Hand-over note after the visit to the furniture chain's buying team.

They want a free-standing glass door cabinet for living rooms, kitchens and offices, with crockery on show and files below. It ships flat, and the customer puts it together with one hex key; only the wall fixing may need other tools. Volume is 10,000 a year.

**Room.** At most 950 mm wide, 1,800 mm high, and 500 mm from the skirting board to the foremost point with the doors shut. An open door may reach 450 mm in front of the body. Assembled, it weighs no more than 50 kg, so that two people can carry it.

**Contents.** Files 320 mm high stand on every level with the shelves at their middle setting. Shelves shift by at least 50 mm up and down. The top carries 40 kg and each level inside 25 kg, sagging 4 mm at most.

**Doors.** They open to at least 100 degrees, need a pull of 5 to 25 N, and survive 30 N at the handle against the end of their swing. Gaps are 4 mm at most. No screw heads show on the outside of the front, sides or top. A door comes off, and a broken pane is changed, without tools. Handles fix with M4 screws at 96 mm centres, like the rest of the chain's range.

**Standing.** Floors are up to 8 mm out of level. A cleaning robot needs 85 mm underneath. The wall fixing reaches over skirting up to 20 mm thick and holds a forward pull of 250 N at the top edge. A sideways push of 200 N at the top must not leave the cabinet leaning, nor a thumb pressed at 100 N leave a dent in the sides or back.

**Cost and maker.** The aim is 130 euros at the works, packed. The maker is a steel furniture works. It has no press for pieces the size of a shelf, and little money for new tools.

---

## What the files and the room leave

Four levels fit. The tightest has 336 mm clear, between a shelf and the lip above it, for 320 mm files. A fifth would add 336 + 20 mm and take the 1,600 mm height to 1,956 mm, over the limit.

I take 850 x 400 mm over the top. About 27 kg of trays, back and panes grows with width, so going to 950 mm would add some 3 kg, most of the mass margin.

Fully loaded, the cabinet weighs 45 + 40 + 4 x 25 = 185 kg. On an uneven floor two feet may carry it, 93 kg each, so the glides are rated at 100 kg.

## Main choices

| Question | Taken | Set aside |
|---|---|---|
| Doors | two pairs, one above the other | one door per compartment reaches nearly 800 mm into the room; full-height doors need 3.8 kg panes instead of 1.8 kg |
| Body | two welded side frames, the rest screwed between | a fully welded body does not ship flat; four loose posts leave the customer many more joints |
| Door pivots | pins in the top and bottom gaps | a 35 mm hinge cup does not fit a 25 mm frame; knuckle hinges show and need a screwdriver |
| Posts | stock tube, 20 x 20 x 1 mm | an own rolled section needs a set of rolls, against the cost aim |
| Sides and back | 0.7 mm sheet | 0.8 mm adds about 1.9 kg over 2.4 m² |

## Doors that turn on pins

Each door is 399.5 x 714 x 15 mm with 3 mm gaps. The axis lies 9.5 mm from the stile's edge and 7.5 mm behind its face. The stile's rounded rear corner then sweeps a radius of 11.5 mm, and the post is 12.5 mm away.

The lower pin is fixed in the door, and its collar stands on a nylon bush. The upper pin is sprung. A thumb lever behind the stile draws it down 10 mm, flush with its plug, so the door tilts out by hand. At home it stands 8 mm past the lintel's face, 5 mm of that at full diameter.

The swing ends at 121 degrees, where the stile meets the post 12.3 mm from the axis. The handle is 378 mm out, so 30 N there becomes 30 x 378 / 12.3 = about 920 N at the post and 450 N at each pin. In 0.8 mm sheet alone a bush would see 450 / (6.15 x 0.8) = 91 MPa, more than nylon stands. So 2 mm steel lugs back the sheet at every pivot, and the pressure is at most 450 / (6.15 x 2) = 37 MPa.

## Frame, glass and catch

Stiles and rails share one rolled box of 0.8 mm steel. The face's edge is hemmed over the foot of the inner wall, which closes the box and stiffens it against twist. The 3 mm toughened pane sits in a sponge channel, held by twelve nylon clips that pinch out by hand. Going to 4 mm glass would add 2.4 kg over four doors.

Decks and top have steel steps or lips 20 mm behind the front. Two magnets per door pull on them, and their holders stop the door flush. The handle sits midway in height between the magnets, so both let go together.

## Carrying 25 and 40 kg on thin trays

Top, decks and shelves are 0.8 mm trays with folded edges and hat-section ribs. Half the top's load, 196 N, lies on each long edge. Over 828 mm that gives 196 x 828 / 8 = 20 Nm; with 20 mm of skin counted with the edge, that is about 66 MPa and 2.2 mm of sag. A shelf's edges sag about 1.4 mm.

The bottom's side edges stand on the side rails. The middle deck is screwed to bearers between the posts. Shelves lie on clips hooked into slots in the posts, three heights 60 mm apart.

## Staying square and upright

The doors brace nothing, so the back does. A 200 N push at the top puts about 200 x 1.45 / 0.81 = 360 N along each rear post, or 90 N on each of its four screws. Gussets hold the lower corners.

Empty, the cabinet tips at roughly 441 x 0.189 / 1.22 = 68 N at the upper handles, and less because the glazed doors bring its weight forward. It must therefore be anchored. Two slotted brackets reach 3 to 27 mm behind the legs.

## Materials and processes

Without large presses, everything tray-sized is punched and folded. Tools go only to small or long-run pieces.

| Pieces | Material | Process | What it asks |
|---|---|---|---|
| Posts, side rails | S235 tube | saw, mill, drill | round-ended slots; rivet nuts, as the wall is too thin to tap |
| Trays, sides, back | DC01, 0.7 and 0.8 mm | punch, fold | one inside radius, unwelded corners |
| Door members, ribs | DC01, 0.8 and 0.5 mm | roll form | constant section, holes made in the flat |
| Bearers | DC01, 1.2 mm | progressive die | rounded bends |
| Deck lugs, spigots, brackets, clips | S235, 1.5 and 2 mm | progressive die | rounded corners |
| Gussets, pivot lugs | S235, 1.5 and 2 mm | blanking | flat outline |
| Handles | zinc | die cast, drill, tap | parting in the plane of the bow |
| Plugs, magnet holders; glass clips | acetal; PA6 | moulding | even walls, draft |
| Pivot pins | C10C | cold heading, then knurl (lower) or drill and tap (upper), zinc plate | tapered ends |
| Pin springs | spring steel | coiling | guided in the plug |

Steelwork is powder coated after welding; the clips are zinc plated. Panes, sponge, magnets, bushes, feet, inserts, thumb levers, rivet nuts, screws and wall plugs are bought.

## Order of assembly

The works welds and coats the side frames, trays and doors, sets the rivet nuts, then glazes the doors and fits their pivots.

The customer:
1. screws the bottom and middle deck to the left frame, then adds the right frame;
2. screws in the two back halves, then lowers the top's spigots into the posts and screws it down;
3. levels the feet and anchors the brackets;
4. hooks in the clips and tilts in the shelves;
5. snaps in the bushes, screws on the handles and hangs the doors, lower pin first.

## Check against the brief

| Target | Verdict |
|---|---|
| 950 wide, 1,800 high, 500 mm deep | met: 850, 1,600 and 434 mm with handles |
| Door reach 450 mm | met: 383 mm |
| 50 kg | met: 45 kg bare, about 46 kg with powder |
| 320 mm files; shelves shift 50 mm | met: 336 mm; 60 mm |
| 40 and 25 kg, sag 4 mm | to be tested: edges 2.2 mm at most by the sum above, and the skin between ribs adds to it |
| Opens 100 degrees | met: 121 |
| Pull 5 to 25 N | to be tested; estimate 16 N |
| 30 N at the end of swing | to be tested |
| Gaps 4 mm | met: 3 mm |
| No outside screw heads | met: all sit inside, underneath or at the rear |
| Door and pane by hand | met |
| M4 at 96 mm | met; a plain-footed handle needs longer screws and spacers in the stile |
| 8 mm floor error | met: 10 mm of foot travel |
| 85 mm underneath | met: about 96 mm under the gusset screws |
| 20 mm skirting | met: 27 mm reach |
| 250 N at the wall | to be tested; depends on the wall |
| 200 N sideways | to be tested |
| Thumb, 100 N | open: estimate 196 MPa, but DC01 can yield from about 140, so it may dent; sides and back need a steel with a guaranteed yield, such as HC260LA, and then a test |
| One hex key | met, apart from the wall screws |
| Ships flat | met: the thickest piece, the top with its spigots, is 53 mm |
| 130 euros, few new tools | not costed; served by stock tube, folded trays and shared door sections. Before release the works must price parts, packing and tools: three sets of rolls, seven press tools, a casting die, three moulds and heading dies for two pins |

Weak spots I accept, bar those marked open:
- The sides spring in 2 to 4 mm under a thumb.
- There is no door stay, so a door forced against its post marks the coat. Open: the post needs a soft buffer there, unless the buyer agrees that a marked coat survives the 30 N.
- Shelf clips lean about 4 degrees before their slots hold them.
- Ribs stop short of the shelf edges, so the skin there works hardest.
- Door joints show as fine lines.
- Under a hard pull a wall bracket may slide to the end of its slot. Open: its slip load must be worked out against about 125 N per bracket, and a serrated washer added if it falls short.
- There is no dust seal, only overlapping lips above and below the doors.

design.py (build123d, millimetres) builds the pieces and their assembly, and ends with product, the parts list, where each made piece names the folder of its shop programs. Its other words: bodies: what moves as one, the first standing still; joins: how the copies of a body hold; joints: a tree, each at 0 in the pose drawn; flexible: thin and springy; stops: copies that meet at the end of a range; springs: their two ends; order: each copy with the way it comes from, and how far; show: about six seconds of the product at work; stands: false if it is held, hung or bolted down; carries: the load of its use; yearly: how many are made in a year; spec: the ratings, loads, sizes and flows of such a product. Part 1 of 2:

FILE: design.py
"""Flat-pack steel cabinet with four glazed doors on pin pivots."""
from collections import namedtuple
from itertools import pairwise
from math import acos, atan2, degrees, hypot, radians, sqrt, tan

from build123d import *


# Body
WIDTH, DEPTH, HEIGHT = 850, 400, 1600
PROUD = 1  # of the top over the posts
FLOOR_GAP, EDGE = 100, 20  # under the body; front edges of top, decks and shelves
TUBE, TUBE_R = 20, 2
WALL, SHEET, SKIN, PLATE = 1, 0.8, 0.7, 1.5  # tube; trays and doors; sides and back; gussets and spigots
X_OUT, Y_OUT = WIDTH / 2 - PROUD, DEPTH / 2 - PROUD
X_IN, Y_IN = X_OUT - TUBE, Y_OUT - TUBE
POST_X, POST_Y = X_OUT - TUBE / 2, Y_OUT - TUBE / 2
OPENING = (HEIGHT - FLOOR_GAP - 3 * EDGE) / 2
LOW_SILL = FLOOR_GAP + EDGE
MID_SILL = LOW_SILL + OPENING + EDGE
TOP_Z = HEIGHT - EDGE
LEVELS = [LOW_SILL + OPENING / 2, MID_SILL + OPENING / 2]  # middles of doors and shelves
SIDES = (-1, 1)

# Fixings: M4 screws in reduced-head rivet nuts, whose holes are 6.0 to 6.1 once coated
SCREW, SCREW_HOLE, BODY_SCREW = 4, 5, 12
NUT_HOLE, NUT_BODY, NUT_NECK, NUT_FLANGE, NUT_HEAD, NUT_L, NUT_THREAD = 6.2, 5.9, 4.7, 6.9, 0.5, 10, 4.5

# Side frames and feet
FOOT_D, FOOT_H, INSERT_HEAD = 19, 7, 2
STUD, STUD_PITCH, STUD_L, INSERT_L = 8, 1.25, 20, 14  # M8
POST_Z = FOOT_H + INSERT_HEAD
RAIL_TOP = FLOOR_GAP + TUBE
POST_SCREW_Z = TOP_Z - 22  # through each post into a spigot of the top
TOP_SPIGOT_W, TOP_SPIGOT_FOOT, TOP_SPIGOT_TIP = 17, 18, 11
PANEL_FLANGE, PANEL_FOOT = 6, 15  # against the posts, on the rail
GUSSET, GUSSET_R, GUSSET_SCREWS = 80, 2, (35, 68)  # from the body's corner
GUSSET_OUTLINE = [(TUBE + 1, 1), (GUSSET, 1), (GUSSET, TUBE), (TUBE, GUSSET), (1, GUSSET), (1, TUBE + 1), (TUBE + 1, TUBE + 1)]

# Decks, top and shelves
DECK_X = X_IN - 0.5
MIDDLE_X, WING_X = X_IN + 1.5, X_OUT - 1.5  # side flanges of middle deck and bottom
STEP, LIP = 12, 14  # door stops under and over each opening
STOP_Y, RETURN_Y = -Y_IN, Y_IN + 3  # face of the stops; edge of the returns
DECK_H, MIDDLE_Y = EDGE + STEP, Y_IN - NUT_HEAD  # height of the decks; rear edge of the middle one
BEARER, BEARER_X = 1.2, MIDDLE_X + NUT_HEAD  # sheet and face of the middle deck's bearers
DECK_SCREW_Y, DECK_SCREW_Z = 160, 12
SHELF_PLAY, SHELF_RETURN = 2, 16
HAT_L, BOTTOM_HAT_L, TOP_HAT_L = 320, 354, 392  # stiffeners, front to rear: between the returned edges, or over them in the top
HAT_T, HAT_W, HAT_H, HAT_BRIM, HATS, TOP_HATS = 0.5, 24, 14, 10, (-260, 0, 260), (-270, -90, 90, 270)
SLOT_W, SLOT_H, SLOT_PITCH, SLOT_X = 2.5, 13, 60, 2  # three heights for each shelf, inboard of a rear post's middle
SLOT_DROP = 3.5  # of a slot's middle under the shelf
SLOTS = [z - EDGE / 2 - SLOT_DROP + k * SLOT_PITCH for z in LEVELS for k in (-1, 0, 1)]
HOOK_T, HOOK_REACH, HOOK_H, HOOK_NOSE, HOOK_DROP, HOOK_R = 2, 18, 24, 6, 4, 1  # shelf clip
LEDGE_W, HOOK_TOP, HOOK_THROAT = 8, -5, -WALL - 0.1
HOOK_SEAT = -SLOT_DROP - (SLOT_H - SLOT_W + sqrt(SLOT_W**2 - HOOK_T**2)) / 2  # where the blade beds in the slot's round end
HOOK_OUTLINE = [  # y from the post's face, z from the ledge, corner radius
    (-HOOK_NOSE, HOOK_TOP, HOOK_R), (-HOOK_NOSE, HOOK_SEAT - HOOK_DROP, HOOK_R), (HOOK_THROAT, HOOK_SEAT - HOOK_DROP, HOOK_R), (HOOK_THROAT, HOOK_SEAT, 0),
    (1, HOOK_SEAT, HOOK_R), (1, 4 - HOOK_H, HOOK_R), (0, 3 - HOOK_H, HOOK_R), (0, -HOOK_H, HOOK_R), (HOOK_REACH / 2, -HOOK_H, HOOK_R),
    (HOOK_REACH, HOOK_SEAT, HOOK_R), (HOOK_REACH, HOOK_TOP, 0)]

# Back: two shallow trays that stand on the bottom, flush with the fronts of the rear posts
BACK_Z = LOW_SILL + STEP + NUT_HEAD
BACK_H, BACK_FLANGE = TOP_Z - NUT_HEAD - BACK_Z, TUBE - 1  # the flanges point to the wall
BACK_SCREWS = (170, 620, 1070, 1520)  # heights on the rear posts and at the seam
BACK_SCREW_X, MIDDLE_SCREW_Z = 200, MID_SILL - EDGE + DECK_SCREW_Z  # into bottom, middle deck and top
ANCHOR_X, ANCHOR_W, ANCHOR_H, ANCHOR_R = 355, 20, 22, 3  # openings for the wall screws
SKIRTING, BRACKET_REACH, BRACKET_RISE = 15, 24, 10  # the wall brackets as set; travel of their slots in depth and height
BRACKET_T, BRACKET_W, BRACKET_L, BRACKET_H, BRACKET_DROP, WALL_SLOT = 2, 18, 44, 28, 16, 6
WALL_SCREW, WALL_SCREW_L, WALL_PLUG, WALL_PLUG_BORE, WALL_PLUG_L = 4.8, 45, 8, 3.6, 40
WALL_Y = Y_OUT + SKIRTING

# Doors: x from the outer edge of a stile or rail, y from the face
GAP = 3
DOOR_W, DOOR_H = X_IN - 1.5 * GAP, OPENING - 2 * GAP
BORDER, REVEAL = 25, 2.5
BOX, DOOR_T, HEM = 17, 15, 6.5  # the box behind the face, and the hem that locks it
WINDOW_H = (DOOR_H - 3 * BORDER) / 2
GLASS, CHANNEL_W, CHANNEL_BACK, CHANNEL_LEG, SQUEEZE = 3, 6, 2, 2, 0.7
GLASS_Y = REVEAL + CHANNEL_LEG
TAPE_W, TAPE_T, TAPE_L = 9, 4, 300  # sponge behind the glazing bars
PANE_W, PANE_H = DOOR_W - 2 * (BOX + CHANNEL_BACK), DOOR_H - 2 * (BOX + CHANNEL_BACK)
CLIP_W, CLIP_L, CLIP_T = 12, 7, 2
CLIP_Y = GLASS_Y + GLASS + CHANNEL_LEG - SQUEEZE
STILE_CLIPS, RAIL_CLIPS = (-280, -100, 100, 280), (-105, 105)
MAGNET_L, MAGNET_W, MAGNET_T, MAGNET_X, MAGNET_ALONG = 12, 5, 4, 6, 145
HOLDER_L, HOLDER_H, LEG_SLOT = MAGNET_L + 9, STOP_Y + Y_OUT - DOOR_T, 2.5
SNAP_T, SNAP_W, BARB, PLAY, CATCH = 1.2, 4, 0.7, 0.2, SHEET + 0.3  # snaps in coated sheet

# Pivots
PIVOT_X, PIN, PIN_COLLAR, PIN_TIP, PIN_LEAD = 9.5, 6, 9, 3.5, 3
BUSH_BORE, BUSH_D, BUSH_FLANGE, BUSH_HEAD, BUSH_GRIP, BUSH_BARB, BUSH_L = 6.15, 7.2, 11, 0.6, 3.2, 8, 4.2  # clip bearing 6 x 7.2 for 3 mm sheet
BUSH_HOLE, BUSH_WAY = 7.4, 8  # its seat before coating; clear in the sills
STROKE, PIN_GUIDE, SPRING_L, SPRING_FREE, SPRING_D, SPRING_WIRE = 10, 25, 30, 47, 5.2, 0.6
LEVER, LEVER_L, LEVER_HEAD, LEVER_HEAD_H = 4, 10, 7, 3  # the thumb lever is a shoulder screw 4 x 10
LEVER_M, LEVER_PITCH, LEVER_TIP, LEVER_NECK, LEVER_NECK_L = 3, 0.5, 7, 2.2, 1.5  # its M3 thread
LEVER_DEPTH, LEVER_SLOT = 21, 5  # below the plug's flange; width of its slot in the stile
PIN_FLATS, PIN_FLATS_L = 4.5, 8  # on the sprung pin's tail, for the lever's shoulder
KNURL, KNURL_L, PIN_FOOT = 6.25, 14, 7  # the lower pin, above and below its collar
PLUG_D, PLUG_BORE, PLUG_FLANGE, PLUG_FLOOR, PLUG_CATCH, PLUG_RAMP = 9.5, 6.2, 1, 2, 18, 4
FIN, FINS = 2.5, (0.5, 6, 36)  # thickness, and depths of their upper faces
PLUG_L, COLLAR_H = PIN_GUIDE + SPRING_L + PLUG_FLOOR, GAP - PLUG_FLANGE - BUSH_HEAD
HINGE_X, HINGE_Y = X_IN - GAP - PIVOT_X, -Y_OUT + DOOR_T / 2
LUG_T, LUG_H, LUG_FRONT, LUG_WEB = 2, 14, -5.8, TUBE - TUBE_R - DOOR_T / 2
SPRUNG_PIN = [(0, -PIN_GUIDE), (PIN / 2 - 0.3, -PIN_GUIDE), (PIN / 2, 0.3 - PIN_GUIDE), (PIN / 2, STROKE - PIN_LEAD), (PIN_TIP / 2, STROKE), (0, STROKE)]
LOWER_PIN = [(0, -PIN_FOOT), (PIN_TIP / 2, -PIN_FOOT), (PIN / 2, PIN_LEAD - PIN_FOOT), (PIN / 2, 0), (PIN_COLLAR / 2, 0), (PIN_COLLAR / 2, COLLAR_H),
             (KNURL / 2, COLLAR_H), (KNURL / 2, KNURL_L - 1), (KNURL / 2 - 0.5, KNURL_L), (0, KNURL_L)]
TO_POST = (GAP + PIVOT_X + TUBE_R, DOOR_T / 2 - TUBE_R)
SWING = 90 - degrees(atan2(*TO_POST[::-1])) + degrees(acos((DOOR_T / 2 + TUBE_R) / hypot(*TO_POST)))

# Handles: two M4 holes at the standard 96 mm centres
HANDLE_X, CENTRES, REACH, BOW_R = 12, 96, 30, 18
ARM, GRIP, GRIP_END, GRIP_L = 6, 11, 8.5, 49
BEADS = ((26, GRIP, 3), (29, 9.5, 2.5))  # place, diameter, width
ROSE, BOSS = (13, 1.5), (9.5, 3.5)  # diameter, height
SPIGOT, SPIGOT_L, SPIGOT_HOLE = 7, DOOR_T - SHEET, 7.5  # through the stile's face, clamped to its back
HANDLE_SCREW, HANDLE_HOLE, TAP_DEPTH, DRILL_DEPTH, TAP_DRILL = 8, 4.5, 8.5, 10.5, 3.3

UP = (Align.CENTER, Align.CENTER, Align.MIN)
DOWN = (Align.CENTER, Align.CENTER, Align.MAX)


def folded(points, t):
    """Section of a sheet that lies left of the points, bent at an inside radius of its thickness."""
    path = [Vector(p) for p in points]
    left = [(b - a).normalized().rotate(Axis.Z, 90) for a, b in pairwise(path)]
    back = [p + (a + b) * (t / (1 + a.dot(b))) for p, a, b in zip(path, left[:1] + left, left + left[-1:])]
    bends = [(p, q) if a.cross(b).Z < 0 else (q, p) for p, q, (a, b) in zip(path[1:], back[1:], pairwise(left))]
    with BuildSketch() as section:
        Polygon(path + back[::-1], align=None)
        for corners, radius in zip(zip(*bends), (t, 2 * t)):
            fillet([v for v in section.vertices() if Vector(v) in corners], radius)
    return section.sketch


def drill(places, d, t):
    """Holes through one wall; each place lies on its face, with z into the metal."""
    with Locations(places):
        Cylinder(d / 2, t, align=UP, mode=Mode.SUBTRACT)


def toward(point, direction):
    return Plane(point, z_dir=direction).location


def tube_section():
    with BuildSketch() as section:
        RectangleRounded(TUBE, TUBE, TUBE_R)
        offset(amount=-WALL, mode=Mode.SUBTRACT)
    return section.sketch


def post(slot_x):
    """The face with the shelf slots and the hole for the top's screw looks toward +y."""
    with BuildPart() as tube:
        with BuildSketch(Plane.XY.offset(POST_Z)):
            add(tube_section())
        extrude(amount=TOP_Z - POST_Z)
        with BuildSketch(Plane.XZ):
            with Locations([(slot_x, z) for z in SLOTS]):
                SlotOverall(SLOT_H, SLOT_W, rotation=90)
            with Locations((0, POST_SCREW_Z)):
                Circle(SCREW_HOLE / 2)
        extrude(amount=-TUBE, mode=Mode.SUBTRACT)
    return tube.part


def make_front_post():
    return post(0)


def make_rear_post(side):  # holes for the back's rivet nuts
    with BuildPart() as tube:
        add(post(side * SLOT_X))
        drill([toward((side * TUBE / 2, 0, z), (-side, 0, 0)) for z in BACK_SCREWS], NUT_HOLE, WALL)
    return tube.part


def make_side_rail():  # holes for the gussets' rivet nuts
    with BuildPart() as rail:
        with BuildSketch(Plane.XZ):
            add(tube_section())
        extrude(amount=Y_IN, both=True)
        drill([(0, s * (Y_OUT - d), -TUBE / 2) for s in SIDES for d in GUSSET_SCREWS], NUT_HOLE, WALL)
    return rail.part


def make_side_panel():
    height = TOP_Z - RAIL_TOP
    with BuildPart() as panel:
        with BuildSketch(Plane.XY.offset(2 * SKIN)):
            add(folded([(PANEL_FLANGE, Y_IN), (0, Y_IN), (0, -Y_IN), (PANEL_FLANGE, -Y_IN)], SKIN))
        extrude(amount=height - 4 * SKIN)
        with BuildSketch(Plane.XZ):
            add(folded([(TUBE, height), (0, height), (0, 0), (PANEL_FOOT, 0)], SKIN))
        extrude(amount=Y_IN - 2 * SKIN, both=True)
    return panel.part


def make_deck_bearer():
    reach = X_OUT - SKIN - BEARER_X
    with BuildPart() as bearer:
        with BuildSketch(Plane.XZ):
            add(folded([(-reach, 0), (0, 0), (0, DECK_H), (-reach, DECK_H)], BEARER))
        extrude(amount=Y_IN, both=True)
        with Locations([(-reach, s * Y_IN, 0) for s in SIDES]):  # room for the panel's flanges
            Box(2 * PANEL_FLANGE, 4, DECK_H, align=UP, mode=Mode.SUBTRACT)
        drill([toward((0, s * DECK_SCREW_Y, DECK_SCREW_Z), (-1, 0, 0)) for s in SIDES], NUT_HOLE, BEARER)
    return bearer.part


def make_deck_lug():
    """Stands out from a post, carries a deck's sill and seats the bush of a lower pin; origin at the hole."""
    with BuildPart() as lug:
        with BuildSketch(Plane.YZ):
            add(folded([(LUG_WEB, -LUG_H), (LUG_WEB, 0), (LUG_FRONT, 0)], LUG_T))
        extrude(amount=X_IN - HINGE_X, both=True)
        Hole(BUSH_HOLE / 2)
    return lug.part


def make_pivot_lug():
    """Doubles the sheet over a door and seats the bush of its sprung pin; origin at the hole."""
    with BuildPart() as lug:
        with BuildSketch():
            with Locations((0, LUG_FRONT)):
                RectangleRounded(2 * (DECK_X - HINGE_X), LUG_WEB - LUG_FRONT, LUG_T, align=(Align.CENTER, Align.MIN))
            Circle(BUSH_HOLE / 2, mode=Mode.SUBTRACT)
        extrude(amount=LUG_T)
    return lug.part


def make_gusset():
    with BuildPart() as gusset:
        with BuildSketch() as outline:
            Polygon(GUSSET_OUTLINE, align=None)
            fillet(outline.vertices(), GUSSET_R)
            with Locations([p for d in GUSSET_SCREWS for p in ((d, TUBE / 2), (TUBE / 2, d))]):
                Circle(SCREW_HOLE / 2, mode=Mode.SUBTRACT)
        extrude(amount=PLATE / 2, both=True)
    return gusset.part


def deck(rear, front, side_x, side_z):
    """A tray whose floor steps down to a sill under the doors; rear and front go on from the floor's rear edge and the sill's lower edge."""
    with BuildPart() as tray:
        with BuildSketch(Plane.YZ):
            add(folded([*rear, (STOP_Y, DECK_H), (STOP_Y, EDGE), (-Y_OUT, EDGE), (-Y_OUT, 0), *front], SHEET))
        extrude(amount=DECK_X, both=True)
        with BuildSketch(Plane.XZ):
            add(folded([(side_x, side_z), (side_x, DECK_H), (-side_x, DECK_H), (-side_x, side_z)], SHEET))
        extrude(amount=Y_IN - 3.5, both=True)
        drill([(s * HINGE_X, HINGE_Y, EDGE - SHEET) for s in SIDES], BUSH_WAY, SHEET)
    return tray.part


def make_bottom():
    with BuildPart() as bottom:
        add(deck([(RETURN_Y, 0), (Y_OUT, 0), (Y_OUT, DECK_H)], [(-RETURN_Y, 0)], WING_X, RAIL_TOP + SKIN - FLOOR_GAP))
        drill([(s * (X_OUT - d), f * POST_Y, 0) for s in SIDES for f in SIDES for d in GUSSET_SCREWS], NUT_HOLE, SHEET)
        drill([(s * BACK_SCREW_X, POST_Y, DECK_H - SHEET) for s in SIDES], NUT_HOLE, SHEET)
    return bottom.part


def make_middle_deck():
    with BuildPart() as middle:
        add(deck([(MIDDLE_Y, 0), (MIDDLE_Y, DECK_H)], [(STOP_Y, 0), (STOP_Y, -LIP)], MIDDLE_X, 0))
        drill([(s * HINGE_X, HINGE_Y, 0) for s in SIDES], BUSH_HOLE, SHEET)
        drill([toward((s * BACK_SCREW_X, MIDDLE_Y, DECK_SCREW_Z), (0, -1, 0)) for s in SIDES], NUT_HOLE, SHEET)
        drill([toward((s * MIDDLE_X, f * DECK_SCREW_Y, DECK_SCREW_Z), (-s, 0, 0)) for s in SIDES for f in SIDES], SCREW_HOLE, SHEET)
    return middle.part


def make_top():
    x, y = WIDTH / 2, DEPTH / 2
    with BuildPart() as top:
        with BuildSketch(Plane.YZ):
            add(folded([(RETURN_Y, 0), (y, 0), (y, EDGE), (-y, EDGE), (-y, 0), (STOP_Y, 0), (STOP_Y, -LIP)], SHEET))
        extrude(amount=x - 2 * SHEET, both=True)
        with Locations([(s * x, STOP_Y, 0) for s in SIDES]):  # the lip ends short of the posts, and the spigots pass
            Box(2 * (x - DECK_X), 2 * (RETURN_Y - Y_IN), 2 * LIP, mode=Mode.SUBTRACT)
        with BuildSketch(Plane.XZ):
            add(folded([(x, 0), (x, EDGE), (-x, EDGE), (-x, 0)], SHEET))
        extrude(amount=y - 2 * SHEET, both=True)
        with Locations([(0, f * (y - SHEET / 2), EDGE / 2) for f in SIDES]):  # front and rear edges close the corners
            Box(WIDTH, SHEET, EDGE - 4 * SHEET)
        with Locations([(s * (x - SHEET / 2), 0, 0) for s in SIDES]):
            Box(SHEET, DEPTH - 2.5 * SHEET, EDGE - 2 * SHEET, align=UP)
        drill([(s * HINGE_X, HINGE_Y, 0) for s in SIDES], BUSH_HOLE, SHEET)
        drill([(s * d, POST_Y, 0) for s in SIDES for d in (BACK_SCREW_X, ANCHOR_X)], NUT_HOLE, SHEET)
    return top.part


def make_top_spigot():
    """Hangs from the top's skin into a post, behind its slotted face; origin on the post's axis, at the screw."""
    y, skin = POST_Y - RETURN_Y, HEIGHT - SHEET - POST_SCREW_Z
    with BuildPart() as spigot:
        with BuildSketch(Plane.YZ):
            add(folded([(y + TOP_SPIGOT_FOOT, skin), (y, skin), (y, -TOP_SPIGOT_TIP)], PLATE))
        extrude(amount=TOP_SPIGOT_W / 2, both=True)
        chamfer(spigot.edges().filter_by(Axis.Y).group_by(Axis.Z)[0], 4)
        drill([toward((0, y, 0), (0, 1, 0))], NUT_HOLE, PLATE)
    return spigot.part


def make_shelf():
    x, y = X_OUT - SHELF_PLAY, Y_IN - SHELF_PLAY
    with BuildPart() as shelf:
        with BuildSketch(Plane.YZ):
            add(folded([(y - SHELF_RETURN, 0), (y, 0), (y, EDGE), (-y, EDGE), (-y, 0), (SHELF_RETURN - y, 0)], SHEET))
        extrude(amount=x - 2 * SHEET, both=True)
        with BuildSketch(Plane.XZ):
            add(folded([(x, 0), (x, EDGE), (-x, EDGE), (-x, 0)], SHEET))
        extrude(amount=y - 2 * SHEET, both=True)
    return shelf.part


def make_stiffener(length):
    half = [(HAT_W / 2 + HAT_BRIM, 0), (HAT_W / 2 - HAT_T, 0), (HAT_W / 2 - HAT_T, HAT_T - HAT_H)]
    with BuildPart() as hat:
        with BuildSketch(Plane.XZ):
            add(folded(half + [(-x, z) for x, z in half[::-1]], HAT_T))
        extrude(amount=length / 2, both=True)
    return hat.part


def make_shelf_clip():
    """The blade's nose hooks behind the post's wall and its heel bears on the face; the shelf lies on the ledge that is folded from its upper edge."""
    with BuildPart() as clip:
        with BuildSketch(Plane.YZ) as blade:
            Polygon([(y, z) for y, z, _ in HOOK_OUTLINE], align=None)
            fillet([blade.vertices().sort_by_distance((y, z))[0] for y, z, radius in HOOK_OUTLINE if radius], HOOK_R)
        extrude(amount=HOOK_T / 2, both=True)
        with BuildSketch(Plane.XZ.offset(-HOOK_REACH)):
            add(folded([(LEDGE_W, 0), (-HOOK_T / 2, 0), (-HOOK_T / 2, HOOK_TOP)], HOOK_T))
        extrude(amount=HOOK_REACH - SHELF_PLAY)
    return clip.part


def make_back(side):
    """Flanged all round; at the seam the left half takes the rivet nuts. Origin under the seam, on the inner face."""
    seam, edge, row = side * NUT_HEAD / 2, side * (X_IN - NUT_HEAD), POST_Y - Y_IN
    left, right = sorted((seam, edge))
    with BuildPart() as back:
        with BuildSketch(Plane.XY.offset(2 * SKIN)):
            add(folded([(left, BACK_FLANGE), (left, 0), (right, 0), (right, BACK_FLANGE)], SKIN))
        extrude(amount=BACK_H - 4 * SKIN)
        with BuildSketch(Plane.YZ.offset(left + 2 * SKIN)):
            add(folded([(BACK_FLANGE, BACK_H), (0, BACK_H), (0, 0), (BACK_FLANGE, 0)], SKIN))
        extrude(amount=right - left - 4 * SKIN)
        with BuildSketch(Plane.XZ):
            with Locations((side * ANCHOR_X, BACK_H)):
                RectangleRounded(ANCHOR_W, 2 * ANCHOR_H, ANCHOR_R)
            with Locations((side * BACK_SCREW_X, MIDDLE_SCREW_Z - BACK_Z)):
                Circle(SCREW_HOLE / 2)
        extrude(amount=-BACK_FLANGE, mode=Mode.SUBTRACT)
        for x, way, d in ((edge, -side, SCREW_HOLE), (seam, side, SCREW_HOLE if side > 0 else NUT_HOLE)):
            drill([toward((x, row, z - BACK_Z), (way, 0, 0)) for z in BACK_SCREWS], d, SKIN)
        drill([(side * BACK_SCREW_X, row, z) for z in (0, BACK_H - SKIN)], SCREW_HOLE, SKIN)
    return back.part

def make_wall_bracket():  # against tipping: slides under the top to reach the wall over a skirting board
    with BuildPart() as bracket:
        with BuildSketch(Plane.YZ):
            add(folded([(0, -BRACKET_H), (0, 0), (-BRACKET_L, 0)], BRACKET_T))
        extrude(amount=BRACKET_W / 2, both=True)
        with BuildSketch(Location((0, POST_Y - WALL_Y))):
            SlotCenterToCenter(BRACKET_REACH, SCREW_HOLE, rotation=90)
        extrude(amount=-BRACKET_T, mode=Mode.SUBTRACT)
        with BuildSketch(Plane.XZ):
            with Locations((0, -BRACKET_DROP)):
                SlotCenterToCenter(BRACKET_RISE, WALL_SLOT, rotation=90)
        extrude(amount=BRACKET_T, mode=Mode.SUBTRACT)
    return bracket.part


def make_wall_screw():
    with BuildPart() as screw:
        Cylinder(4.55, 4, align=UP)
        fillet(screw.edges().sort_by(Axis.Z)[-1], 2)
        Cylinder(WALL_SCREW / 2, WALL_SCREW_L, align=DOWN)
    return screw.part


def make_wall_plug():  # a plain sleeve without its slits and teeth
    with BuildPart() as plug:
        Cylinder(WALL_PLUG / 2, WALL_PLUG_L, align=DOWN)
        Hole(WALL_PLUG_BORE / 2)
    return plug.part


def door_section(length, clips):
    """Rolled box of stiles and rails, with slots for the glass clips. The face's edge is hemmed down on the foot of the inner wall: a lock seam."""
    foot = (REVEAL + SHEET) / 2
    with BuildPart() as bar:
        with BuildSketch():
            with Locations((BORDER - HEM, REVEAL / 2)):
                SlotOverall(2 * HEM, REVEAL)
                SlotOverall(2 * (HEM - SHEET), REVEAL - 2 * SHEET, mode=Mode.SUBTRACT)
                Rectangle(2 * HEM, 2 * REVEAL, align=(Align.MAX, Align.CENTER), mode=Mode.SUBTRACT)
            add(folded([(BORDER - 2 * SHEET, foot), (BOX, foot), (BOX, DOOR_T), (0, DOOR_T), (0, 0), (BORDER - HEM, 0)], SHEET))
        extrude(amount=length / 2, both=True)
        with Locations([(BOX, CLIP_Y + (CLIP_T - 2 * PLAY) / 2, z) for z in clips]):
            Box(2 * SHEET, CLIP_T + 2 * PLAY, CLIP_W + 2 * PLAY, mode=Mode.SUBTRACT)
    return bar.part


def make_hinge_stile():
    with BuildPart() as bar:
        add(door_section(DOOR_H, STILE_CLIPS))
        with BuildSketch(Plane.XZ.offset(-DOOR_T)):  # for the sprung pin's lever, at whichever end is uppermost
            with Locations([(PIVOT_X, s * (DOOR_H / 2 + PLUG_FLANGE - LEVER_DEPTH - STROKE / 2)) for s in SIDES]):
                SlotCenterToCenter(STROKE, LEVER_SLOT, rotation=90)
        extrude(amount=SHEET, mode=Mode.SUBTRACT)
        with Locations([(0, DOOR_T / 2, s * (DOOR_H / 2 + PLUG_FLANGE - PLUG_CATCH - PLUG_RAMP / 2)) for s in SIDES]):  # for the plugs' barbs
            Box(2 * SHEET, SNAP_W + 4 * PLAY, PLUG_RAMP + 4 * PLAY, mode=Mode.SUBTRACT)
    return bar.part


def make_handle_stile():
    with BuildPart() as bar:
        add(door_section(DOOR_H, STILE_CLIPS))
        for y, d in ((0, SPIGOT_HOLE), (SPIGOT_L, HANDLE_HOLE)):
            drill([toward((HANDLE_X, y, s * CENTRES / 2), (0, 1, 0)) for s in SIDES], d, SHEET)
        with Locations([(BOX, REVEAL, s * DOOR_H / 2) for s in SIDES]):  # the rails' tongues pass here
            Box(2 * SHEET, DOOR_T - 2 * REVEAL + PLAY, 2 * SHEET, align=(Align.CENTER, Align.MIN, Align.CENTER), mode=Mode.SUBTRACT)
    return bar.part


def make_door_rail(hand):
    """The free edge of the door lies toward hand * z, where a tongue closes the end of the stile."""
    with BuildPart() as bar:
        add(door_section(DOOR_W - 2 * BOX, RAIL_CLIPS))
        with Locations([(0, 0, s * DOOR_W / 2) for s in SIDES]):  # the face stops at the stiles
            Box(3 * BORDER, 2 * REVEAL, 2 * BORDER, mode=Mode.SUBTRACT)
        with Locations((SHEET / 2, DOOR_T / 2, hand * (DOOR_W - BOX - SHEET) / 2)):
            Box(SHEET, DOOR_T - 2 * REVEAL, BOX - SHEET)
        with Locations([(MAGNET_X, DOOR_T, hand * MAGNET_ALONG + s * ((HOLDER_L - LEG_SLOT) / 2 + PLAY)) for s in SIDES]):
            Box(SNAP_W + 2 * PLAY, 2 * SHEET, LEG_SLOT, mode=Mode.SUBTRACT)  # for the magnet holder's legs
    return bar.part


def glazing_bar(length):
    with BuildPart() as bar:
        with BuildSketch():
            add(folded([(-BORDER / 2, REVEAL), (-BORDER / 2, 0), (BORDER / 2, 0), (BORDER / 2, REVEAL)], SHEET))
        extrude(amount=length / 2, both=True)
    return bar.part


def make_cross_bar():
    return glazing_bar(DOOR_W - 2 * BORDER)


def make_upright_bar():
    return glazing_bar(WINDOW_H)


def make_bar_tape():  # keeps a glazing bar off the pane
    with BuildPart() as tape:
        with Locations((0, SHEET)):
            Box(TAPE_W, TAPE_T, TAPE_L, align=(Align.CENTER, Align.MIN, Align.CENTER))
    return tape.part


def make_pane():
    with BuildPart() as pane:
        with BuildSketch(Plane.XZ.offset(-GLASS_Y)):
            Rectangle(PANE_W, PANE_H)
        extrude(amount=-GLASS)
    return pane.part


def make_glazing_channel():  # one length, notched at the corners and wrapped round the pane; drawn as a closed frame
    with BuildPart() as channel:
        with BuildSketch(Plane.XZ.offset(-REVEAL)):
            Rectangle(DOOR_W - 2 * BOX, DOOR_H - 2 * BOX)
            Rectangle(DOOR_W - 2 * (BOX + CHANNEL_W), DOOR_H - 2 * (BOX + CHANNEL_W), mode=Mode.SUBTRACT)
        extrude(amount=-GLASS - 2 * CHANNEL_LEG)
        add(make_pane(), mode=Mode.SUBTRACT)
    return channel.part


def make_glass_clip():
    """Two barbed arms and a tongue pass the wall at x = 0; a rib on the tongue bears on it."""
    half, catch, arm, tongue, spine, tip = CLIP_W / 2, -CATCH, 1.4, 3, CLIP_L - 2, -5
    with BuildPart() as clip:
        with BuildSketch():
            Polygon((tip, 0), (tip, tongue), (spine, tongue), (spine, half - arm), (tip, half - arm), (tip, half - 0.6),
                    (catch - 0.5, half + BARB), (catch, half + BARB), (catch, half), (CLIP_L, half), (CLIP_L, 0), align=None)
            mirror(about=Plane.XZ)
        extrude(amount=CLIP_T)
        with Locations((0, 0, CLIP_T)):
            Box(arm, 2 * tongue, 3, align=(Align.MIN, Align.CENTER, Align.MIN))
    return clip.part


def make_magnet_holder():
    """A cap that shuts the magnet in against the back of a rail at z = 0, and meets the stop; two hanging legs snap into the rail."""
    half, tip = HOLDER_L / 2, -3.5
    with BuildPart() as holder:
        with BuildSketch(Plane.XZ) as legs:
            Polygon((0, HOLDER_H), (0, HOLDER_H - SNAP_T), (half - SNAP_T, HOLDER_H - SNAP_T), (half - SNAP_T, tip), (half - 0.5, tip),
                    (half + BARB, -CATCH - 0.4), (half + BARB, -CATCH), (half, -CATCH), (half, HOLDER_H), align=None)
            fillet(legs.vertices().group_by(Axis.Y)[-2].sort_by(Axis.X)[-1], SNAP_T / 2)
            mirror(about=Plane.YZ)
        extrude(amount=SNAP_W / 2, both=True)
        with BuildSketch():
            RectangleRounded(MAGNET_L + 2 * (PLAY + SNAP_T), MAGNET_W + 2 * (PLAY + SNAP_T), 1)
        extrude(amount=HOLDER_H, taper=1)
        with BuildSketch():
            Rectangle(MAGNET_L + 2 * PLAY, MAGNET_W + 2 * PLAY)
        extrude(amount=MAGNET_T + PLAY, taper=1, mode=Mode.SUBTRACT)
    return holder.part


def make_magnet():  # clings to the rail and pulls on the steel stop behind the door
    with BuildPart() as magnet:
        Box(MAGNET_L, MAGNET_W, MAGNET_T, align=UP)
    return magnet.part


def handle_core():
    """Hollows the back of the grip, which would otherwise be too thick to die-cast soundly."""
    with BuildPart() as core:
        with BuildSketch(Plane.XZ.offset(REACH + 1)):
            SlotOverall(2 * BEADS[1][0], 2, rotation=90)
        extrude(amount=-REACH - 1, taper=-4)
        fillet(core.faces().sort_by(Axis.Y)[0].edges(), 0.6)
    return core.part


def handle_casting():
    half = CENTRES / 2
    with BuildPart() as handle:
        with BuildLine(Plane.YZ) as bow:
            FilletPolyline((0, half), (-REACH, half), (-REACH, -half), (0, -half), radius=BOW_R)
        with BuildSketch(Plane.XZ):
            with Locations((0, half)):
                Circle(ARM / 2)
        sweep(path=bow.line)
        with BuildSketch(Plane.YZ):  # swelling grip between two pairs of beads
            with Locations((-REACH, 0)):
                with BuildSketch(mode=Mode.PRIVATE) as grip:
                    with BuildLine():
                        ThreePointArc((GRIP_END / 2, -GRIP_L / 2), (GRIP / 2, 0), (GRIP_END / 2, GRIP_L / 2))
                        Polyline((GRIP_END / 2, GRIP_L / 2), (0, GRIP_L / 2), (0, -GRIP_L / 2), (GRIP_END / 2, -GRIP_L / 2))
                    make_face()
                    for place, d, w in BEADS:
                        with Locations([(0, s * place) for s in SIDES]):
                            SlotOverall(d, w)
                    split(bisect_by=Plane.YZ)
                add(grip.sketch)
        revolve(axis=Axis((0, -REACH, 0), (0, 0, 1)))
        add(handle_core(), mode=Mode.SUBTRACT)
        for d, h in (ROSE, BOSS):
            with BuildSketch(Plane.XZ):
                with Locations([(0, s * half) for s in SIDES]):
                    Circle(d / 2)
            extrude(amount=h)
            fillet([e for e in handle.edges(Select.LAST).filter_by(GeomType.CIRCLE) if abs(e.radius - d / 2) < 0.01 and e.center().Y < 0.01 - h], 1)
        with Locations([toward((0, 0, s * half), (0, 1, 0)) for s in SIDES]):
            Cone(SPIGOT / 2, SPIGOT / 2 - PLAY, SPIGOT_L, align=UP)
    return handle.part


def make_handle():
    feet = [toward((0, SPIGOT_L, s * CENTRES / 2), (0, -1, 0)) for s in SIDES]
    with BuildPart() as handle:
        add(handle_casting())
        drill(feet, TAP_DRILL, DRILL_DEPTH)
        drill(feet, SCREW, TAP_DEPTH)
    return handle.part


def plug_bore():
    """The pin's bearing is parallel; only the spring's room has draft."""
    guide = PIN_GUIDE + STROKE + 1
    with BuildPart() as bore:
        Cylinder(PLUG_BORE / 2, guide, align=DOWN)
        with Locations((0, 0, -guide)):
            Cone(SPRING_D / 2 + PLAY, PLUG_BORE / 2 - PLAY / 2, PLUG_L - PLUG_FLOOR - guide, align=DOWN)
        Cylinder(SPRING_D / 4, PLUG_L, align=DOWN)  # vent
    return bore.part


def make_pivot_plug():
    """Three fins fill the hinge stile, and a barbed arm snaps into its edge; the top of the flange is z = 0."""
    middle, side, root, tip = BOX / 2 - PIVOT_X, SHEET + PLAY / 2 - PIVOT_X, -FINS[1] - FIN / 2, -PLUG_CATCH - PLUG_RAMP
    with BuildPart() as plug:
        Cylinder(PLUG_D / 2, PLUG_L, align=DOWN)
        chamfer(plug.edges().sort_by(Axis.Z)[0], 1)
        with BuildSketch(Plane.XZ):
            with Locations([(middle, -depth - FIN / 2) for depth in FINS]):
                Rectangle(2 * (middle - side), FIN)
        extrude(amount=DOOR_T / 2 - SHEET - PLAY, both=True, taper=1)
        chamfer([e for e in plug.edges().filter_by(Axis.Z) if abs(e.center().Y) > PLUG_D / 2], SHEET)  # clear of the stile's bends
        with BuildSketch():
            with Locations((middle, 0)):
                RectangleRounded(BOX, DOOR_T, 2 * SHEET)
        extrude(amount=-PLUG_FLANGE)
        with BuildSketch(Plane.XZ):
            Polygon((side, root), (side, -PLUG_CATCH), (side - BARB, -PLUG_CATCH), (side - BARB, -PLUG_CATCH - 0.5),
                    (side + 0.4, tip), (side + SNAP_T, tip), (side + SNAP_T, root), align=None)
        extrude(amount=SNAP_W / 2, both=True)
        add(plug_bore(), mode=Mode.SUBTRACT)
        with BuildSketch(Plane.XZ):  # the lever's slot ends the stroke both ways
            with Locations((0, -LEVER_DEPTH - STROKE / 2)):
                SlotCenterToCenter(STROKE - PLAY, LEVER + PLAY, rotation=90)
        extrude(amount=PLUG_D, both=True, mode=Mode.SUBTRACT)
    return plug.part


def make_sprung_pin():  # upper pivot, drawn down by its lever to hang the door or take it off
    with BuildPart() as pin:
        with BuildSketch(Plane.XZ):
            Polygon(SPRUNG_PIN, align=None)
        revolve()
        with Locations([(0, s * (PIN + PIN_FLATS) / 2, -PIN_GUIDE) for s in SIDES]):
            Box(PIN, PIN, PIN_FLATS_L, align=UP, mode=Mode.SUBTRACT)
        drill([toward((0, -PIN / 2, -LEVER_DEPTH), (0, 1, 0))], LEVER_M, PIN)  # tapped for the lever
    return pin.part


def make_lower_pin():  # knurled into the plug; its collar carries the door on the bush
    with BuildPart() as pin:
        with BuildSketch(Plane.XZ):
            Polygon(LOWER_PIN, align=None)
        revolve()
    return pin.part


def make_pin_spring():
    with BuildPart() as spring:
        Cylinder(SPRING_D / 2, SPRING_L, align=UP)
        Hole(SPRING_D / 2 - SPRING_WIRE)
    return spring.part


def make_pin_lever():  # tightened on its shoulder, with medium thread lock
    with BuildPart() as lever:
        Cylinder(LEVER / 2, LEVER_L, align=UP)
        Cylinder(LEVER_NECK / 2, LEVER_NECK_L, align=DOWN)
        with Locations((0, 0, -LEVER_NECK_L)):
            Cylinder(LEVER_M / 2, LEVER_TIP - LEVER_NECK_L, align=DOWN)
        with Locations((0, 0, LEVER_L)):
            Cylinder(LEVER_HEAD / 2, LEVER_HEAD_H, align=UP)
        chamfer([lever.edges().sort_by(Axis.Z)[end] for end in (0, -1)], 0.3)
        with BuildSketch(Plane.XY.offset(LEVER_L + LEVER_HEAD_H)):
            RegularPolygon(1, 6, major_radius=False)
        extrude(amount=-LEVER_HEAD_H / 2, mode=Mode.SUBTRACT)
    return lever.part


def make_pivot_bush():  # one bore through sheet and lug; its slanted slit lets the barb spring in
    bore, body = BUSH_BORE / 2, BUSH_D / 2
    with BuildPart() as bush:
        with BuildSketch(Plane.XZ):
            Polygon((bore, -BUSH_L), (body - PLAY, -BUSH_L), (BUSH_BARB / 2, -BUSH_GRIP), (body, -BUSH_GRIP), (body, 0), (BUSH_FLANGE / 2, 0),
                    (BUSH_FLANGE / 2, BUSH_HEAD), (bore + 0.4, BUSH_HEAD), (bore, BUSH_HEAD - 0.4), align=None)
        revolve()
        with Locations(Pos(0, 0, -BUSH_GRIP / 2) * Rot(0, 30, 0)):
            Box(1, BUSH_FLANGE, 2 * BUSH_L, align=(Align.CENTER, Align.MIN, Align.CENTER), mode=Mode.SUBTRACT)
    return bush.part


def make_foot():  # plastic base and steel stud as one piece
    with BuildPart() as foot:
        Cylinder(FOOT_D / 2, FOOT_H, align=UP)
        fillet(foot.edges().filter_by(GeomType.CIRCLE), 1.5)
        Cylinder(STUD / 2, FOOT_H + STUD_L, align=UP)
    return foot.part


def make_tube_insert():  # drawn as its ribs lie in the tube, without them and its steel nut
    with BuildPart() as insert:
        with BuildSketch():
            RectangleRounded(TUBE, TUBE, TUBE_R)
        extrude(amount=-INSERT_HEAD)
        with BuildSketch():
            RectangleRounded(TUBE - 2 * WALL, TUBE - 2 * WALL, TUBE_R - WALL)
        extrude(amount=INSERT_L)
        Hole(STUD / 2)
    return insert.part


def make_rivet_nut():  # drawn before setting, without its knurl and the collar that forms behind the sheet
    with BuildPart() as nut:
        Cylinder(NUT_FLANGE / 2, NUT_HEAD, align=UP)
        Cylinder(NUT_BODY / 2, NUT_L, align=DOWN)
        with Locations((0, 0, NUT_HEAD)):
            CounterBoreHole(SCREW / 2, NUT_NECK / 2, NUT_HEAD + NUT_L - NUT_THREAD)
    return nut.part


def make_screw(length):
    with BuildPart() as screw:
        with BuildSketch(Plane.XZ):
            with BuildLine():
                Polyline((1.55, 2.2), (0, 2.2), (0, -length), (SCREW / 2, -length), (SCREW / 2, 0), (3.8, 0), (3.8, 0.3))
                RadiusArc((3.8, 0.3), (1.55, 2.2), -4)
            make_face()
        revolve()
        with BuildSketch(Plane.XY.offset(2.2)):
            RegularPolygon(1.25, 6, major_radius=False)
        extrude(amount=-1.3, mode=Mode.SUBTRACT)
    return screw.part


# Places. Left comes before right, and lower before upper.
FRONT_POSTS = [Pos(s * POST_X, -POST_Y) for s in SIDES]
REAR_POSTS = [Pos(s * POST_X, POST_Y) * Rot(0, 0, 180) for s in SIDES]
POSTS = FRONT_POSTS + REAR_POSTS
CORNERS = [Pos(s * X_OUT, f * Y_OUT, FLOOR_GAP - NUT_HEAD - PLATE / 2) * Rot(90 + 90 * f, 90 + 90 * s, 0) for s in SIDES for f in SIDES]
SILLS = [Pos(s * HINGE_X, HINGE_Y, z - OPENING / 2) for z in LEVELS for s in SIDES]
LINTELS = [Pos(0, 0, OPENING) * sill for sill in SILLS]
STIFFENERS = [Pos(x, 0, z - SHEET) for z in (MID_SILL + STEP, *(z + EDGE / 2 for z in LEVELS)) for x in HATS]
BOTTOM_STIFFENERS = [Pos(x, RETURN_Y - SHELF_PLAY - BOTTOM_HAT_L / 2, LOW_SILL + STEP - SHEET) for x in HATS]
TOP_STIFFENERS = [Pos(x, 0, HEIGHT - SHEET) for x in TOP_HATS]
SHELF_CLIPS = [place * Pos(x, TUBE / 2, z - EDGE / 2) for z in LEVELS for place, x in zip(POSTS, (0, 0, -SLOT_X, SLOT_X))]
BRACKETS = [Pos(s * ANCHOR_X, WALL_Y, TOP_Z - NUT_HEAD) for s in SIDES]
ANCHOR_HOLE = toward((0, 0, -BRACKET_DROP), (0, -1, 0))

# A nut is set in a piece, its head on the seat and facing one way; the screw clamps a thickness on that head.
Fixing = namedtuple("Fixing", "lot piece seat way thickness")
ABOVE, BELOW, BEHIND = (0, 0, 1), (0, 0, -1), (0, 1, 0)
FRAMES = list(zip((1, 2), SIDES, ("left", "right")))
FIXINGS = [
    *[Fixing(f"{side} gussets", f"Side rail-{n}", (s * POST_X, f * (Y_OUT - d), FLOOR_GAP), BELOW, PLATE) for n, s, side in FRAMES for f in SIDES for d in GUSSET_SCREWS],
    *[Fixing(f"{side} gussets", "Bottom-1", (s * (X_OUT - d), f * POST_Y, FLOOR_GAP), BELOW, PLATE) for _, s, side in FRAMES for f in SIDES for d in GUSSET_SCREWS],
    *[Fixing(side, f"Deck bearer-{n}", (s * BEARER_X, f * DECK_SCREW_Y, MIDDLE_SCREW_Z), (-s, 0, 0), SHEET) for n, s, side in FRAMES for f in SIDES],
    *[Fixing("back", f"Rear post {side}-1", (s * X_IN, POST_Y, z), (-s, 0, 0), SKIN) for _, s, side in FRAMES for z in BACK_SCREWS],
    *[Fixing("back", "Back left-1", (-NUT_HEAD / 2, POST_Y, z), (1, 0, 0), SKIN) for z in BACK_SCREWS],
    *[Fixing("back", "Bottom-1", (s * BACK_SCREW_X, POST_Y, LOW_SILL + STEP), ABOVE, SKIN) for s in SIDES],
    *[Fixing("back", "Middle deck-1", (s * BACK_SCREW_X, MIDDLE_Y, MIDDLE_SCREW_Z), BEHIND, SKIN) for s in SIDES],
    *[Fixing("posts", f"Top spigot-{n + f + 1}", (s * POST_X, f * (RETURN_Y - PLATE), POST_SCREW_Z), (0, -f, 0), WALL) for f in SIDES for n, s, _ in FRAMES],
    *[Fixing("top", "Top-1", (s * BACK_SCREW_X, POST_Y, TOP_Z), BELOW, SKIN) for s in SIDES],
    *[Fixing("brackets", "Top-1", (s * ANCHOR_X, POST_Y, TOP_Z), BELOW, BRACKET_T) for s in SIDES],
]

HANGINGS = [(s, z) for z in LEVELS for s in SIDES]  # a right door is a left one turned upside down
DOORS = [Pos(s * (DOOR_W + GAP) / 2, -Y_OUT, z) * Rot(0, 90 + 90 * s, 0) for s, z in HANGINGS]
HINGE_STILE, HANDLE_STILE = Pos(-DOOR_W / 2, 0), Pos(DOOR_W / 2, 0) * Rot(0, 180, 0)
RAILS = {hand: Pos(0, 0, hand * DOOR_H / 2) * Rot(0, hand * 90, 0) for hand in SIDES}
CLIPPED = [(HINGE_STILE, STILE_CLIPS), (HANDLE_STILE, STILE_CLIPS), (RAILS[1], RAIL_CLIPS), (RAILS[-1], RAIL_CLIPS)]
GLASS_CLIPS = [bar * Pos(BOX, CLIP_Y, z) * Rot(-90, 0, 0) for bar, places in CLIPPED for z in places]
CROSS_BAR, UPRIGHT_BARS = Rot(0, 90, 0), [Pos(0, 0, s * (WINDOW_H + BORDER) / 2) for s in SIDES]
HOLDERS = [RAILS[hand] * Pos(MAGNET_X, DOOR_T, hand * MAGNET_ALONG) * Rot(-90, 0, 90) for hand in (1, -1)]

PIVOTS = [Pos(s * HINGE_X, HINGE_Y, z) * Rot(0, 0, 90 + 90 * s) for s, z in HANGINGS]
PLUG = Pos(0, 0, DOOR_H / 2 + PLUG_FLANGE)


def each(piece, *places):
    """Copies of a piece at every combination of the lists of places."""
    copies = [piece]
    for level in reversed(places):
        copies = [place * copy for place in level for copy in copies]
    return copies


if __name__ == "__main__":
    assembly = Compound(children=[
        *each(make_front_post(), FRONT_POSTS),  # Front post
        REAR_POSTS[0] * make_rear_post(-1),  # Rear post left-1
        REAR_POSTS[1] * make_rear_post(1),  # Rear post right-1
        *each(make_side_rail(), [Pos(s * POST_X, 0, RAIL_TOP - TUBE / 2) for s in SIDES]),  # Side rail
        *each(make_side_panel(), [Pos(s * X_OUT, 0, RAIL_TOP) * Rot(0, 0, 90 + 90 * s) for s in SIDES]),  # Side panel
        *each(make_deck_bearer(), [Pos(s * BEARER_X, 0, MID_SILL - EDGE) * Rot(0, 0, 90 + 90 * s) for s in SIDES]),  # Deck bearer
        *each(make_deck_lug(), SILLS, [Pos(0, 0, -SHEET)]),  # Deck lug
        *each(make_pivot_lug(), LINTELS, [Pos(0, 0, SHEET)]),  # Pivot lug
        *each(make_pivot_bush(), SILLS + [lintel * Rot(0, 180, 0) for lintel in LINTELS]),  # Pivot bush
        *each(make_rivet_nut(), [toward(f.seat, f.way) for f in FIXINGS]),  # Rivet nut
        *each(make_tube_insert(), POSTS, [Pos(0, 0, POST_Z)]),  # Tube insert
        *each(make_foot(), POSTS),  # Levelling foot
        *each(make_gusset(), CORNERS),  # Gusset
        Pos(0, 0, FLOOR_GAP) * make_bottom(),  # Bottom-1
        Pos(0, 0, MID_SILL - EDGE) * make_middle_deck(),  # Middle deck-1
        Pos(0, 0, TOP_Z) * make_top(),  # Top-1
        *each(make_top_spigot(), POSTS, [Pos(0, 0, POST_SCREW_Z)]),  # Top spigot
        *each(make_shelf(), [Pos(0, 0, z - EDGE / 2) for z in LEVELS]),  # Shelf
        *each(make_stiffener(HAT_L), STIFFENERS),  # Stiffener
        *each(make_stiffener(BOTTOM_HAT_L), BOTTOM_STIFFENERS),  # Bottom stiffener
        *each(make_stiffener(TOP_HAT_L), TOP_STIFFENERS),  # Top stiffener
        *each(make_shelf_clip(), SHELF_CLIPS),  # Shelf clip
        Pos(0, Y_IN, BACK_Z) * make_back(-1),  # Back left-1
        Pos(0, Y_IN, BACK_Z) * make_back(1),  # Back right-1
        *each(make_wall_bracket(), BRACKETS),  # Wall bracket
        *each(make_wall_plug(), BRACKETS, [ANCHOR_HOLE]),  # Wall plug
        *each(make_wall_screw(), BRACKETS, [ANCHOR_HOLE * Pos(0, 0, BRACKET_T)]),  # Wall screw
        *each(make_screw(BODY_SCREW), [toward(f.seat, f.way) * Pos(0, 0, NUT_HEAD + f.thickness) for f in FIXINGS]),  # Body screw
        *each(make_hinge_stile(), DOORS, [HINGE_STILE]),  # Hinge stile
        *each(make_handle_stile(), DOORS, [HANDLE_STILE]),  # Handle stile
        *each(make_door_rail(1), DOORS, [RAILS[1]]),  # Door rail A
        *each(make_door_rail(-1), DOORS, [RAILS[-1]]),  # Door rail B
        *each(make_cross_bar(), DOORS, [CROSS_BAR]),  # Cross bar
        *each(make_upright_bar(), DOORS, UPRIGHT_BARS),  # Upright bar
        *each(make_bar_tape(), DOORS, [CROSS_BAR, *UPRIGHT_BARS]),  # Bar tape
        *each(make_pane(), DOORS),  # Pane
        *each(make_glazing_channel(), DOORS),  # Glazing channel
        *each(make_glass_clip(), DOORS, GLASS_CLIPS),  # Glass clip
        *each(make_magnet_holder(), DOORS, HOLDERS),  # Magnet holder
        *each(make_magnet(), DOORS, HOLDERS),  # Magnet
        *each(make_handle(), DOORS, [HANDLE_STILE * Pos(HANDLE_X, 0)]),  # Handle
        *each(make_screw(HANDLE_SCREW), DOORS, [HANDLE_STILE * toward((HANDLE_X, DOOR_T, s * CENTRES / 2), BEHIND) for s in SIDES]),  # Handle screw
        *each(make_pivot_plug(), PIVOTS, [Rot(180, 0, 0) * PLUG, PLUG]),  # Pivot plug
        *each(make_sprung_pin(), LINTELS, [Pos(0, 0, PLUG_FLANGE - GAP)]),  # Sprung pin
        *each(make_pin_spring(), PIVOTS, [PLUG * Pos(0, 0, PLUG_FLOOR - PLUG_L)]),  # Pin spring
        *each(make_pin_lever(), LINTELS, [toward((0, PIN_FLATS / 2, PLUG_FLANGE - GAP - LEVER_DEPTH), BEHIND)]),  # Pin lever
        *each(make_lower_pin(), SILLS, [Pos(0, 0, BUSH_HEAD)]),  # Lower pin
    ])


def copies(name, first, count=1):
    return [f"{name}-{n}" for n in range(first, first + count)]


def put(names, way, travel):
    return {"put": names, "from": list(way), "travel": travel}


def axis_of(place, local):
    return [round(v) for v in (place * Pos(local)).position - place.position]


def set_nuts(*pieces):
    """The steps that set the rivet nuts of these pieces."""
    return [put([f"Rivet nut-{n}"], f.way, NUT_L + 5) for n, f in enumerate(FIXINGS, 1) if f.piece in pieces]


bodies, joints, stops, springs, order = {"frame": []}, [], [], [], []
joins = [[f"Rivet nut-{n}", f.piece, "crimp"] for n, f in enumerate(FIXINGS, 1)]

# Side frames: TIG stitch welded in a jig and coated; then the nuts are set and the feet go in
for n, s, side in FRAMES:
    posts, rail, panel, bearer = [f"Front post-{n}", f"Rear post {side}-1"], f"Side rail-{n}", f"Side panel-{n}", f"Deck bearer-{n}"
    lugs = [f"Deck lug-{k}" for k in (n, n + 2)]
    joins += [[a, b, "weld"] for a in posts for b in (rail, panel, bearer)] + [[panel, rail, "weld"]] + [[lug, posts[0], "weld"] for lug in lugs]
    for k, leg, f in zip((n, n + 2), posts, SIDES):
        joins.append([f"Tube insert-{k}", leg, "press"])  # the insert's soft ribs grip; no interference is drawn
        bodies[f"foot {k}"] = [f"Levelling foot-{k}"]
        # A foot levels over the first 10 mm; the range runs on until it leaves its thread.
        joints.append({"name": f"level {k}", "type": "screw", "on": "frame", "moves": f"foot {k}", "at": [s * POST_X, f * POST_Y, 0],
                       "axis": [0, 0, -1], "pitch": STUD_PITCH, "range": [0, 360 * STUD_L / STUD_PITCH], "comes_out": True})
    order.append({"group": f"{side} side", "steps": [
        {"put": [rail]}, put(posts[:1], (0, -1, 0), 30), put(posts[1:], BEHIND, 30), put([panel], (s, 0, 0), 30),
        put([bearer], (-s, 0, 0), 30), put(lugs, (-s, 0, 0), 30), *set_nuts(rail, posts[1], bearer),
        put([f"Tube insert-{k}" for k in (n, n + 2)], BELOW, 20), put([f"Levelling foot-{k}" for k in (n, n + 2)], BELOW, 30)]})

# Trays: stiffeners, the lugs over the doors and the spigots' feet are spot welded in, and the spigots tacked to the top's returns; the nuts are set after coating
spigots, pivot_lugs = copies("Top spigot", 1, 4), copies("Pivot lug", 1, 4)
TRAYS = {  # piece; its stiffeners; what else is welded to it
    "bottom": ("Bottom-1", copies("Bottom stiffener", 1, 3), []),
    "middle deck": ("Middle deck-1", copies("Stiffener", 1, 3), pivot_lugs[:2]),
    "lower shelf": ("Shelf-1", copies("Stiffener", 4, 3), []),
    "upper shelf": ("Shelf-2", copies("Stiffener", 7, 3), []),
    "top": ("Top-1", copies("Top stiffener", 1, 4), pivot_lugs[2:] + spigots)}
for name, (tray, hats, more) in TRAYS.items():
    joins += [[piece, tray, "weld"] for piece in hats + more]
    laid = [put([hat], BELOW, 50) for hat in hats]
    if name == "top":  # these go up askew and are turned in over the returned edges
        laid = [{**step, "turn": {"at": list(place.position), "axis": [0, 0, 1], "angle": 34}} for step, place in zip(laid, TOP_STIFFENERS)]
    fittings = [put([piece], BELOW, 60) if piece in spigots else {"put": [piece], "path": [[0, 25, 0], [0, 0, -30]]} for piece in more]
    order.append({"group": name, "steps": [{"put": [tray]}, *laid, *fittings, *set_nuts(tray, *more)]})
order.append({"group": "left back", "steps": [{"put": ["Back left-1"]}, *set_nuts("Back left-1")]})
bushes = copies("Pivot bush", 1, 8)
joins += [[bush, lug, "snap"] for bush, lug in zip(bushes, copies("Deck lug", 1, 4) + pivot_lugs)]

# Doors: stiles, rails and bars are TIG tacked from behind, so that their joints show as lines in the face; then coated, glazed and fitted out
DOOR_NAMES = ["lower left door", "lower right door", "upper left door", "upper right door"]
